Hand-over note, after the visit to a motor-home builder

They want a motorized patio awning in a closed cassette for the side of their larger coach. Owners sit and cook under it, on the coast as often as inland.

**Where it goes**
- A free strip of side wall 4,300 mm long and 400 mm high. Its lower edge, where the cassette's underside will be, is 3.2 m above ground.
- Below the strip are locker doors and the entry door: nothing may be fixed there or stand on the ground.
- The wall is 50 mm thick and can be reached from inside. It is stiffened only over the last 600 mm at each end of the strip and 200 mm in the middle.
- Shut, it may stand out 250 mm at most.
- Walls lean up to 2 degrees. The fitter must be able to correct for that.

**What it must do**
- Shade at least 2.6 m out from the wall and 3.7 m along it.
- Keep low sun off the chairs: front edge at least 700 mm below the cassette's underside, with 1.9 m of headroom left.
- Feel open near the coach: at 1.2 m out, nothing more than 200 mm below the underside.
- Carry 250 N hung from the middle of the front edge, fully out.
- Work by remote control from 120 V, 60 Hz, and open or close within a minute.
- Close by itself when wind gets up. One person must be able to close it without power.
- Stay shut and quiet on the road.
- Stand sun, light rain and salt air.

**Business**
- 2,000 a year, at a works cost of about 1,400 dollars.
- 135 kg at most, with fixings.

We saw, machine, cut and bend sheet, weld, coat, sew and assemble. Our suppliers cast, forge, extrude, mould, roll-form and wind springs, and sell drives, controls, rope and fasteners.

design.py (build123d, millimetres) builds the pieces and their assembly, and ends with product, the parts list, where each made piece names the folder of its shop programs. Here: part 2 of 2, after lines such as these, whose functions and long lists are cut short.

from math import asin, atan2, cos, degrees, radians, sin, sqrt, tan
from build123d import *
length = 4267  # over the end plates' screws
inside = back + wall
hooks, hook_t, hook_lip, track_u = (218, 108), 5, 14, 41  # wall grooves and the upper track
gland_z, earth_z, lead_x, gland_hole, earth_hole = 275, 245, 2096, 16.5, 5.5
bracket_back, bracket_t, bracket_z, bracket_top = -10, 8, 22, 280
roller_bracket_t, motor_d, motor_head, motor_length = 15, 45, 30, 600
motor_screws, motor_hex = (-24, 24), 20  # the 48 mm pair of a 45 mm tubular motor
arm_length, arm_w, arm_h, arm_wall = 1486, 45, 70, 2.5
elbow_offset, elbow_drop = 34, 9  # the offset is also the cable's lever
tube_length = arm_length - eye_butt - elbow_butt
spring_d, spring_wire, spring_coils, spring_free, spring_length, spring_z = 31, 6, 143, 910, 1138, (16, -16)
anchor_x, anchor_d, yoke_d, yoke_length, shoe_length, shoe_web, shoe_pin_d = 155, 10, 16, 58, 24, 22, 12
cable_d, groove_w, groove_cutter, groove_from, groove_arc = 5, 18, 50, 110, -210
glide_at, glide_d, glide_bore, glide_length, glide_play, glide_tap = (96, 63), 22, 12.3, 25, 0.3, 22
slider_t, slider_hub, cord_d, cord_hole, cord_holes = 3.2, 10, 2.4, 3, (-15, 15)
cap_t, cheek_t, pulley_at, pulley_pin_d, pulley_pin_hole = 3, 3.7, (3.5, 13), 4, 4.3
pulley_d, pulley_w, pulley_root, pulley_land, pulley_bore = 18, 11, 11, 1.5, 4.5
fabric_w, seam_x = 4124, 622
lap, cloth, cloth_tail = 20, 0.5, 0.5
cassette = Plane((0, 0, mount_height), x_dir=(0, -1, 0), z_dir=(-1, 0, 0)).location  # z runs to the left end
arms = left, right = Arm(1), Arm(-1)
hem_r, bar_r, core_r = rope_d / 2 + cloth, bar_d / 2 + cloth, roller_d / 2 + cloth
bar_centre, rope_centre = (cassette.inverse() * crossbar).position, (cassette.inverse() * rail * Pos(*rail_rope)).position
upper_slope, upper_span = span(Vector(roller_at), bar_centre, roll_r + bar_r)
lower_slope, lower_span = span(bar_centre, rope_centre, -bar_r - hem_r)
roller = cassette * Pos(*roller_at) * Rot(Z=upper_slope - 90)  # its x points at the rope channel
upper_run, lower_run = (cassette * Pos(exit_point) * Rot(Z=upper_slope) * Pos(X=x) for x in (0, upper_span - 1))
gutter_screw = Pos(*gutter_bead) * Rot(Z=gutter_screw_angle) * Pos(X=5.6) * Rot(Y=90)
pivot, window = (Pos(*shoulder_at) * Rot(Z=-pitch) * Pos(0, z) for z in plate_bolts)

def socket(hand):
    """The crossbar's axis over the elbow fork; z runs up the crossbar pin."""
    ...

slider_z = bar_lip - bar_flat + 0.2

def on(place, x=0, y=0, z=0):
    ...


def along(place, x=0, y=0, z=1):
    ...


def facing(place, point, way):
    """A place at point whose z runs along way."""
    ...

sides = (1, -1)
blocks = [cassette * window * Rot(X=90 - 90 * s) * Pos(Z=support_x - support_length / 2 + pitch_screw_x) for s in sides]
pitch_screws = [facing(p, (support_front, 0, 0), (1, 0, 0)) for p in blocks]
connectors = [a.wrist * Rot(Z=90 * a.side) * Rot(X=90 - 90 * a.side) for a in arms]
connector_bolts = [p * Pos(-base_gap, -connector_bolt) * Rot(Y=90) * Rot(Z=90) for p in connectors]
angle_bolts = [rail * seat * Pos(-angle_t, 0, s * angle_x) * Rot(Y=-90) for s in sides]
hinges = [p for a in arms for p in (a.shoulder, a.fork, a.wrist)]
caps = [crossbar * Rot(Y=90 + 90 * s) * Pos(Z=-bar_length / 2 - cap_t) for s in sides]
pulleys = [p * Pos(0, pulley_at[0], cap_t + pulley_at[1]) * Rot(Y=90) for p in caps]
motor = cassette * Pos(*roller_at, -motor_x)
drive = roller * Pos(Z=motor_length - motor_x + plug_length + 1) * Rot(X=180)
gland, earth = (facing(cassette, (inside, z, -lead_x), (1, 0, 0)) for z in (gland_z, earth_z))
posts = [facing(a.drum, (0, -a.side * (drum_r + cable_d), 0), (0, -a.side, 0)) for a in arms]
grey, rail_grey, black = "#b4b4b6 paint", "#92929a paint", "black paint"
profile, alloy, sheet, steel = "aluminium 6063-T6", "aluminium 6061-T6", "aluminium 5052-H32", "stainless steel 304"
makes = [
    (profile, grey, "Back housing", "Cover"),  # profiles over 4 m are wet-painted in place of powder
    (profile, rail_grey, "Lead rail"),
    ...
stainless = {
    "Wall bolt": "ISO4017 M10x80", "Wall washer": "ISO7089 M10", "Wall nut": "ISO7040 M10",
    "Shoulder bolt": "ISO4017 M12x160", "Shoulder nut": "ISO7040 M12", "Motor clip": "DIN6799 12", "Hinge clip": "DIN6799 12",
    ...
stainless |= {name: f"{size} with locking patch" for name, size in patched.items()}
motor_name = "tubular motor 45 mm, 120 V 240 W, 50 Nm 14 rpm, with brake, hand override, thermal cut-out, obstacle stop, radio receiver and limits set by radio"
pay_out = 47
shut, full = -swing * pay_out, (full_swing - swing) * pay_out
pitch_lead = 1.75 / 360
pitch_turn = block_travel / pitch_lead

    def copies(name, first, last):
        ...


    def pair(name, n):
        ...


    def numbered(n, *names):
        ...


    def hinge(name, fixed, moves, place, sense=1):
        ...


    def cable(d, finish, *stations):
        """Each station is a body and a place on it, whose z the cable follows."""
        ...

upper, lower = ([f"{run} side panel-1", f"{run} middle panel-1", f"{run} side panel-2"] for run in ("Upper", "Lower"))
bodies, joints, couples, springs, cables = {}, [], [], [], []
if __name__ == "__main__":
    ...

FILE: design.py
    for n, (hand, other, a, b) in enumerate((("left", "right", left, right), ("right", "left", right, left)), 1):
        inner, outer = f"{hand} inner", f"{hand} outer"
        bodies |= {
            inner: [*numbered(n, "Inner section", "Spring yoke", "Anchor pin", "Crossbar pin", "Socket screw", "Crossbar ring", "Slider clip"), *pair("Spring", n),
                    f"Arm eye-{2 * n - 1}", f"{hand.title()} fork-1", *pair("Bush", 3 * n - 2), *numbered(3 * n - 1, "Hinge pin", "Hinge clip"),
                    *copies("Section screw", 8 * n - 7, 8 * n - 4)],
            outer: [*numbered(n, "Outer section", "Cable post"), f"Arm eye-{2 * n}", f"{hand.title()} drum-1", *copies("Bush", 6 * n - 3, 6 * n),
                    *copies("Section screw", 8 * n - 3, 8 * n)],
            f"{hand} shoe": numbered(n, "Spring shoe", "Shoe pin"),
            f"{hand} slider": numbered(n, "Slider"),
            f"{hand} pitch screw": numbered(n, "Pitch screw", "Pitch nut"),
        }
        joints += [hinge(f"{hand} shoulder", "shoulders", inner, a.shoulder, -a.side), hinge(f"{hand} elbow", inner, outer, a.fork, a.side),
                   hinge(f"{hand} spring", inner, f"{hand} shoe", a.shoe) | {"type": "slide"}]
        couples.append({"follows": f"{hand} spring", "drive": f"{hand} elbow", "ratio": -radians(elbow_offset), "cable": True})
        for copy, z in zip(pair("Spring", n), spring_z):
            springs.append({"copy": copy, "from": [inner, on(a.spring, z)], "to": [f"{hand} shoe", on(a.spring, z, 0, spring_length)]})
        for z in (-6.5, 6.5):  # both legs of the coated wire rope, from their eyes on the shoe's pin round the drum to its post
            cables.append(cable(cable_d, "white plastic", (f"{hand} shoe", a.shoe * Pos(0, z, (shoe_length + shoe_pin_d) / 2)),
                                (inner, facing(a.fork, (0, a.side * elbow_offset, z), (1, 0, 0))),
                                (outer, facing(a.drum, (0, -a.side * elbow_offset, z), (-1, 0, 0)))))
        wheel = caps[n - 1] * Pos(0, pulley_at[0], cap_t + pulley_at[1])
        cables.append(cable(cord_d, "white plastic", (f"{hand} slider", facing(a.slider, (cord_holes[0], 0, slider_z + slider_t), (-1, 0, 0))),
                            *[("crossbar", wheel * Rot(X=a.side * k) * facing(Pos(), (0, -a.side * (pulley_root + cord_d) / 2, 0), (0, 0, -1))) for k in (0, 90, 180)],
                            (f"{other} slider", facing(b.slider, (cord_holes[1], 0, slider_z + slider_t), (-1, 0, 0)))))
    bodies["left slider"] += upper + lower
    bend = lower_run * Pos(1, -bar_r) * Rot(Z=lower_slope - upper_slope) * Pos(Y=bar_r)
    hem = cassette * Pos(rope_centre) * Rot(Z=lower_slope) * Pos(-8, -hem_r)
    seam = [("roller", upper_run * Pos(-5, cloth)), ("frame", upper_run * Pos(X=5)), ("crossbar", lower_run), ("crossbar", bend), ("rail", hem)]
    for x in (-seam_x, seam_x):
        cables.append(cable(3, "#16283c fabric", *[(body, facing(p, (0, cloth, x), (1, 0, 0))) for body, p in seam]))
    cables += [  # the motor's three-core lead, and the housing's earth wire
        cable(8, "white plastic", ("frame", facing(motor, (-10, 36, motor_head / 2), (0, 1, 0))), *[("frame", facing(gland, (0, 0, z), (0, 0, -1))) for z in (25, bracket_back - inside)]),
        cable(3, "green plastic", ("frame", facing(motor, (-36, 15, motor_head / 2), (-1, 0, 0))),
              ("frame", facing(cassette, (inside + 1, earth_z - 5, -lead_x), (0, 1, 0)))),
    ]

    X, OUT, IN = Vector(1, 0, 0), (0, -1, 0), (0, 1, 0)

    def put(names, way, travel):
        return {"put": [names] if isinstance(names, str) else names, "from": way, "travel": travel}

    def group(name, first, *steps):
        return {"group": name, "steps": [{"put": first}, *steps]}

    def pinned(k):
        return [put(f"Hinge pin-{k}", along(hinges[k - 1]), 90), put(f"Hinge clip-{k}", along(hinges[k - 1], 0, -1, 0), 30)]

    def bushed(k, place):
        return [put(copy, along(place, z=s), 20) for copy, s in zip(pair("Bush", k), sides)]

    def section_screwed(first, section):
        return [put(f"Section screw-{first + k}", along(section, 0, s, 0), 15) for k, s in enumerate(2 * sides)]

    def arm_steps(n, a):
        hand, out, aside = ("Left", "Right")[n - 1], along(a.inner, 1, 0, 0), along(a.inner, 0, 1, 0)
        return [
            put(f"Shoulder support-{n}", X * -a.side, 300), put(pair("Support screw", n), (0, 0, 1), 20),
            *[put(name, X * -a.side, 45) for name in numbered(n, "Glide roller", "Glide screw")],
            put(f"Pitch block-{n}", X * -a.side, 120), put(f"Pitch nut-{n}", X * a.side, 30), put(f"Pitch screw-{n}", along(pitch_screws[n - 1]), 45),
            group(f"shoe {n}", pair("Spring", n), put(f"Spring shoe-{n}", out, 40), *[put(name, along(a.inner), 65) for name in numbered(n, "Shoe pin", "Spring yoke")]),
            group(f"plate {n}", [f"Connection plate-{n}"], put(pair("Shoulder bolt", n), X * a.side, 170)),
            group(f"outer {n}", [f"Outer section-{n}"], put(f"Arm eye-{2 * n}", along(a.outer, -1, 0, 0), 90),
                  put(f"{hand} drum-1", along(a.outer, 1, 0, 0), 60), *section_screwed(8 * n - 3, a.outer),
                  *bushed(3 * n - 1, a.drum), *bushed(3 * n, a.outer), put(f"Cable post-{n}", along(posts[n - 1]), 25)),
            group(f"arm {n}", [f"Inner section-{n}"], put(f"@shoe {n}", out, tube_length), put(f"Anchor pin-{n}", aside, 50),
                  put(f"Arm eye-{2 * n - 1}", along(a.inner, -1, 0, 0), 90), put(f"{hand} fork-1", out, 60),
                  *section_screwed(8 * n - 7, a.inner), *bushed(3 * n - 2, a.inner),
                  put(f"@outer {n}", along(a.drum, -1, 0, 0), 120), *pinned(3 * n - 1),
                  put(f"Rail connector-{n}", along(connectors[n - 1], -1, 0, 0), 60), *pinned(3 * n),
                  put(f"@plate {n}", X * -a.side, 60), *pinned(3 * n - 2)),
            {"put": [f"@arm {n}"], "path": [X * a.side * 150, along(left.shoulder, 0, -100, 0)]},
            *[put(pair(f"Shoulder {part}", n), X * -a.side, 30) for part in ("washer", "nut")],
        ]

    def crossbar_steps(n, a):
        return [
            group(f"slider {n}", [f"Crossbar pin-{n}"], *[put(name, along(a.slider), 20) for name in numbered(n, "Crossbar ring", "Slider")],
                  put(f"Slider clip-{n}", along(a.slider, -1, 0, 0), 35)),
            group(f"cap {n}", [f"Crossbar cap-{n}"], put(f"Pulley-{n}", X * a.side, 25)),
        ]

    awning = group(
        "awning", ["Back housing-1"], put("Gutter-1", X, length), put("Gutter screw-1", along(cassette * gutter_screw), 15),
        put("Cable gland-1", OUT, 15), put("Gland nut-1", IN, 15),
        *[put(f"Earth {part}-1", OUT, 15) for part in ("washer", "lug", "screw")], put("Earth nut-1", IN, 15),
        *arm_steps(1, left), *arm_steps(2, right),
        group("rail", ["Lead rail-1"], *[put(f"{part} bolt-{n}", X * -s, 400) for part in ("Connector", "Angle") for n, s in enumerate(sides, 1)],
              *[put(names, along(angle_bolts[0]), 25) for names in (pair("Gliding angle", 1), "Wind sensor-1")],
              *[put(pair(f"Angle {part}", 1), along(angle_bolts[0]), 16) for part in ("washer", "nut")]),
        put("@rail", along(connectors[0], -1, 0, 0), 120),
        *[put(copies(f"Connector {part}", 1, 2), along(connector_bolts[0]), 20) for part in ("washer", "nut")],
        *crossbar_steps(1, left), *crossbar_steps(2, right),
        group("crossbar", ["Crossbar-1"], put("@slider 1", -X, 1700), put("@slider 2", X, 1700), put("@cap 1", -X, 30), put("@cap 2", X, 30),
              put(pair("Pulley pin", 1), along(pulleys[0]), 45)),
        put("@crossbar", along(left.slider), 40),
        *[put(f"Socket screw-{n}", along(a.fork * socket(a.side), 0, -a.side, 0), 15) for n, a in enumerate(arms, 1)],
        group("drive", ["Motor-1", "Motor shaft-1"], put("Crown ring-1", -X, 700), put("Drive disc-1", -X, 50),
              put("Motor clip-1", along(drive, -1, 0, 0), 30), put("Roller bracket-2", X, 20), put(copies("Motor screw", 1, 2), X, 35), put("Roller-1", -X, 700)),
        put("@drive", X, length),
        group("canopy", ["Leader-1"], *[put(run[k], way, 30) for run in (upper, lower) for k, way in ((1, X), (0, -X), (2, X))],
              put(["Roller rope-1", "Rail rope-1"], -X, length)),
        put("@canopy", -X, length), put("Gudgeon-1", -X, 45), put("Roller bracket-1", -X, 20), put("Cover-1", -X, length),
        put(copies("Soft strip", 1, 2), OUT, 15),
    )
    brackets = ["Long bracket-1", "Long bracket-2", "Short bracket-1"]

    order = [
        {"put": brackets}, put(copies("Wall bolt", 1, 15), OUT, 90), put(copies("Backing plate", 1, 5), IN, 30),
        *[put(copies(f"Wall {part}", 1, 15), IN, 25) for part in ("washer", "nut")],
        awning, {"put": ["@awning"], "path": [[0, 0, hook_lip + 1], [0, -40, 0]]},
        put("Slide lock-3", -X, 2200), put("Slide lock-1", -X, 300), put("Slide lock-2", X, 300), put(copies("Lock screw", 1, 6), (0, 0, -1), 25),
    ]
    for n, s in enumerate(sides, 1):
        order += [put(numbered(n, "End plate", "Rail plate"), X * -s, 10),
                  put(copies("End plate screw", 3 * n - 2, 3 * n) + pair("Rail plate screw", n), X * -s, 20)]

    pressed = [("Anchor pin", "Inner section"), ("Anchor pin", "Spring yoke"), ("Shoe pin", "Spring shoe")]
    fittings = {"Inner section": ["Arm eye-1", "Left fork-1", "Arm eye-3", "Right fork-1"], "Outer section": ["Arm eye-2", "Left drum-1", "Arm eye-4", "Right drum-1"]}
    bush_seats = ["Arm eye-1", "Left drum-1", "Arm eye-2", "Arm eye-3", "Right drum-1", "Arm eye-4"]
    product = {
        "name": "Motorized dual-pitch cassette awning",
        "yearly": 2000,

        "pieces": {
            **{name: {"folder": name.lower().replace(" ", "_"), "material": material, "finish": finish} for material, finish, *names in makes for name in names},
            **{name: {"bought": size, "material": steel, "finish": "stainless steel"} for name, size in stainless.items()},
            **{name: {"bought": "polypropylene rope 5.6 mm", "material": "PP", "finish": "white plastic"} for name in ("Roller rope", "Rail rope")},
            "End plate screw": {"bought": "TAPPING 4.8x16", "material": steel, "finish": grey},
            "Rail plate screw": {"bought": "TAPPING 4.8x16", "material": steel, "finish": rail_grey},
            "Earth lug": {"bought": "crimp ring terminal M5", "material": "copper", "finish": "tin"},
            "Cable gland": {"bought": "GLAND M16"},
            "Soft strip": {"bought": "self-adhesive hollow D-strip 9 x 5 mm", "material": "EPDM", "finish": "black plastic"},
            "Gland nut": {"bought": "gland lock nut M16 x 1.5", "material": "brass C360", "finish": "nickel",
                          "threads": [{"male": False, "d": 16, "pitch": 1.5, "from": [0, 0, 0], "to": [0, 0, 2.8]}]},
            "Shoulder washer": {"bought": "hardened clamping washer DIN 6340 M12, zinc flake", "material": "steel C45", "finish": "zinc steel"},
            "Glide screw": {"bought": "shoulder screw ISO 7379 12 x 25 with locking patch", "material": steel, "finish": "stainless steel",
                            "threads": [{"male": True, "d": 10, "pitch": 1.5, "from": [0, 0, -glide_length], "to": [0, 0, -glide_length - 16]}]},
            "Wind sensor": {"bought": "awning motion sensor, radio, with its own cells and mounting tape", "material": "ASA", "finish": "black plastic", "grams": 100},
            "Crossbar ring": {"bought": "NYLON M8"},
            "Bush": {"bought": "flanged bronze bush with PTFE lining ISO 3547 16 x 18 x 17", "material": "phosphor bronze", "finish": "bronze"},
            "Motor": {"bought": motor_name, "material": "steel", "finish": "dark grey paint", "grams": 2900,
                      "threads": [{"male": False, "d": 6, "pitch": 1, "from": [x, 0, 0], "to": [x, 0, 20]} for x in motor_screws]},
            "Motor shaft": {"bought": motor_name, "material": "steel", "finish": "zinc steel", "grams": 130},
        },
        "bodies": {
            "frame": ["Back housing-1"],
            "roller": numbered(1, "Roller", "Motor shaft", "Drive disc", "Motor clip", "Crown ring", "Gudgeon", "Roller rope", "Leader"),
            "rail": ["Lead rail-1", "Rail rope-1", "Wind sensor-1", *copies("Rail plate screw", 1, 4), *[c for k in (3, 6) for c in numbered(k, "Hinge pin", "Hinge clip")],
                     *[c for n in (1, 2) for c in numbered(n, "Rail plate", "Rail connector", "Connector bolt", "Connector washer", "Connector nut")],
                     *[c for n in (1, 2) for c in numbered(n, "Gliding angle", "Angle bolt", "Angle washer", "Angle nut")]],
            "crossbar": ["Crossbar-1", *[c for n in (1, 2) for c in numbered(n, "Crossbar cap", "Pulley", "Pulley pin")]],  # the pulleys turn on their pins
            "shoulders": [*pair("Connection plate", 1), *[c for k in (1, 4) for c in numbered(k, "Hinge pin", "Hinge clip")],
                          *[c for part in ("bolt", "washer", "nut") for c in copies(f"Shoulder {part}", 1, 4)]],
            "pitch blocks": pair("Pitch block", 1),
            **bodies,
        },
        "joins": [
            *[[copy, fitting, "press"] for k, fitting in enumerate(bush_seats, 1) for copy in pair("Bush", k)],
            *[[*numbered(n, *names), "press"] for names in pressed for n in (1, 2)],
            *[[copy, "Crossbar-1", "press"] for copy in pair("Pulley pin", 1)],
            ["Cable post-1", "Left drum-1", "press"], ["Cable post-2", "Right drum-1", "press"],
            *[[copy, f"{section}-{k // 2 + 1}", "glue"] for section, ends in fittings.items() for k, copy in enumerate(ends)],  # epoxy, cured in a jig
            ["Wind sensor-1", "Lead rail-1", "glue"],
            ["Soft strip-1", "Cover-1", "glue"], ["Soft strip-2", "Back housing-1", "glue"],
            *[[middle, side, "sew"] for middle, run in ((upper[1], upper), (lower[1], lower), (upper[1], lower)) for side in run[::2]],
            *[[*ends, "sew"] for ends in zip(upper, lower)],
            *[[panel, "Rail rope-1", "sew"] for panel in lower], ["Roller rope-1", "Leader-1", "sew"],
            [upper[1], "Crossbar-1", "rests"],  # its other end hangs on the roller
        ],
        "joints": [
            hinge("pitch", "frame", "shoulders", cassette * pivot), hinge("pitch blocks", "frame", "pitch blocks", pitch_screws[0]) | {"type": "slide"},
            hinge("left pitch screw", "frame", "left pitch screw", pitch_screws[0]) | {"range": [-pitch_turn, pitch_turn], "holds_by": ["Shoulder washer-2", "Shoulder support-1"]},
            hinge("right pitch screw", "frame", "right pitch screw", pitch_screws[1]),
            *joints, hinge("wrist", "left outer", "rail", left.wrist, -1), hinge("left slider", "left inner", "left slider", left.slider),
            {"name": "crossbar", "type": "slide", "on": "left slider", "moves": "crossbar", "at": on(left.slider), "axis": [1, 0, 0]},
            {"name": "right slider", "type": "slide", "on": "crossbar", "moves": "right slider", "at": on(right.slider), "axis": [1, 0, 0]},
            hinge("roller", "frame", "roller", roller, -1) | {"range": [shut, full], "holds_by": ["Motor-1", "Motor shaft-1"]},
        ],
        # The right wrist is one pin, named at two points of its axis
        "loops": [*[{"between": ["right outer", "rail"], "at": on(right.wrist, z=z), "axis": along(right.wrist)} for z in (0, arm_length)],
                  {"between": ["right inner", "right slider"], "at": on(right.slider), "axis": along(right.slider)},
                  {"between": ["pitch blocks", "shoulders"], "type": "slot", "at": on(blocks[0]), "axis": along(blocks[0]), "along": along(blocks[0], 0, 1, 0)}],
        "couples": [*couples, {"follows": "right slider", "drive": "crossbar", "ratio": 1, "cable": True},
                    {"follows": "wrist", "drive": "roller", "ratio": 1 / pay_out, "cable": True},
                    {"follows": "pitch blocks", "drive": "left pitch screw", "ratio": -pitch_lead, "between": numbered(1, "Pitch block", "Pitch screw")},
                    {"follows": "right pitch screw", "drive": "pitch blocks", "ratio": -1 / pitch_lead, "between": numbered(2, "Pitch screw", "Pitch block")}],
        "stops": [{"joint": "roller", "at": shut, "between": ["Lead rail-1", "Cover-1"]},
                  {"joint": "roller", "at": full, "between": ["Left drum-1", "Left fork-1"]}],
        "springs": springs,
        "slings": [*[[panel, "frame", "crossbar"] for panel in upper], *[[panel, "crossbar", "rail"] for panel in lower]],
        "cables": cables,
        "order": order,
        "show": [{"move": {"roller": shut}, "seconds": 2}, {"move": {"roller": full}, "seconds": 3}, {"move": {"roller": 0}, "seconds": 1.5}],
        "carries": [{"on": ["Lead rail-1"], "newtons": 250}],
        "spec": {"volts": 120, "watts": 240, "size": [length, None, None],
                 "work": [{"drive": "roller", "by": "motor", "out": "left elbow", "travel": 160, "newtons": 40000, "rated": 50000}]},
        "stands": False,
        "mounted": [*brackets, *copies("Backing plate", 1, 5)],
    }
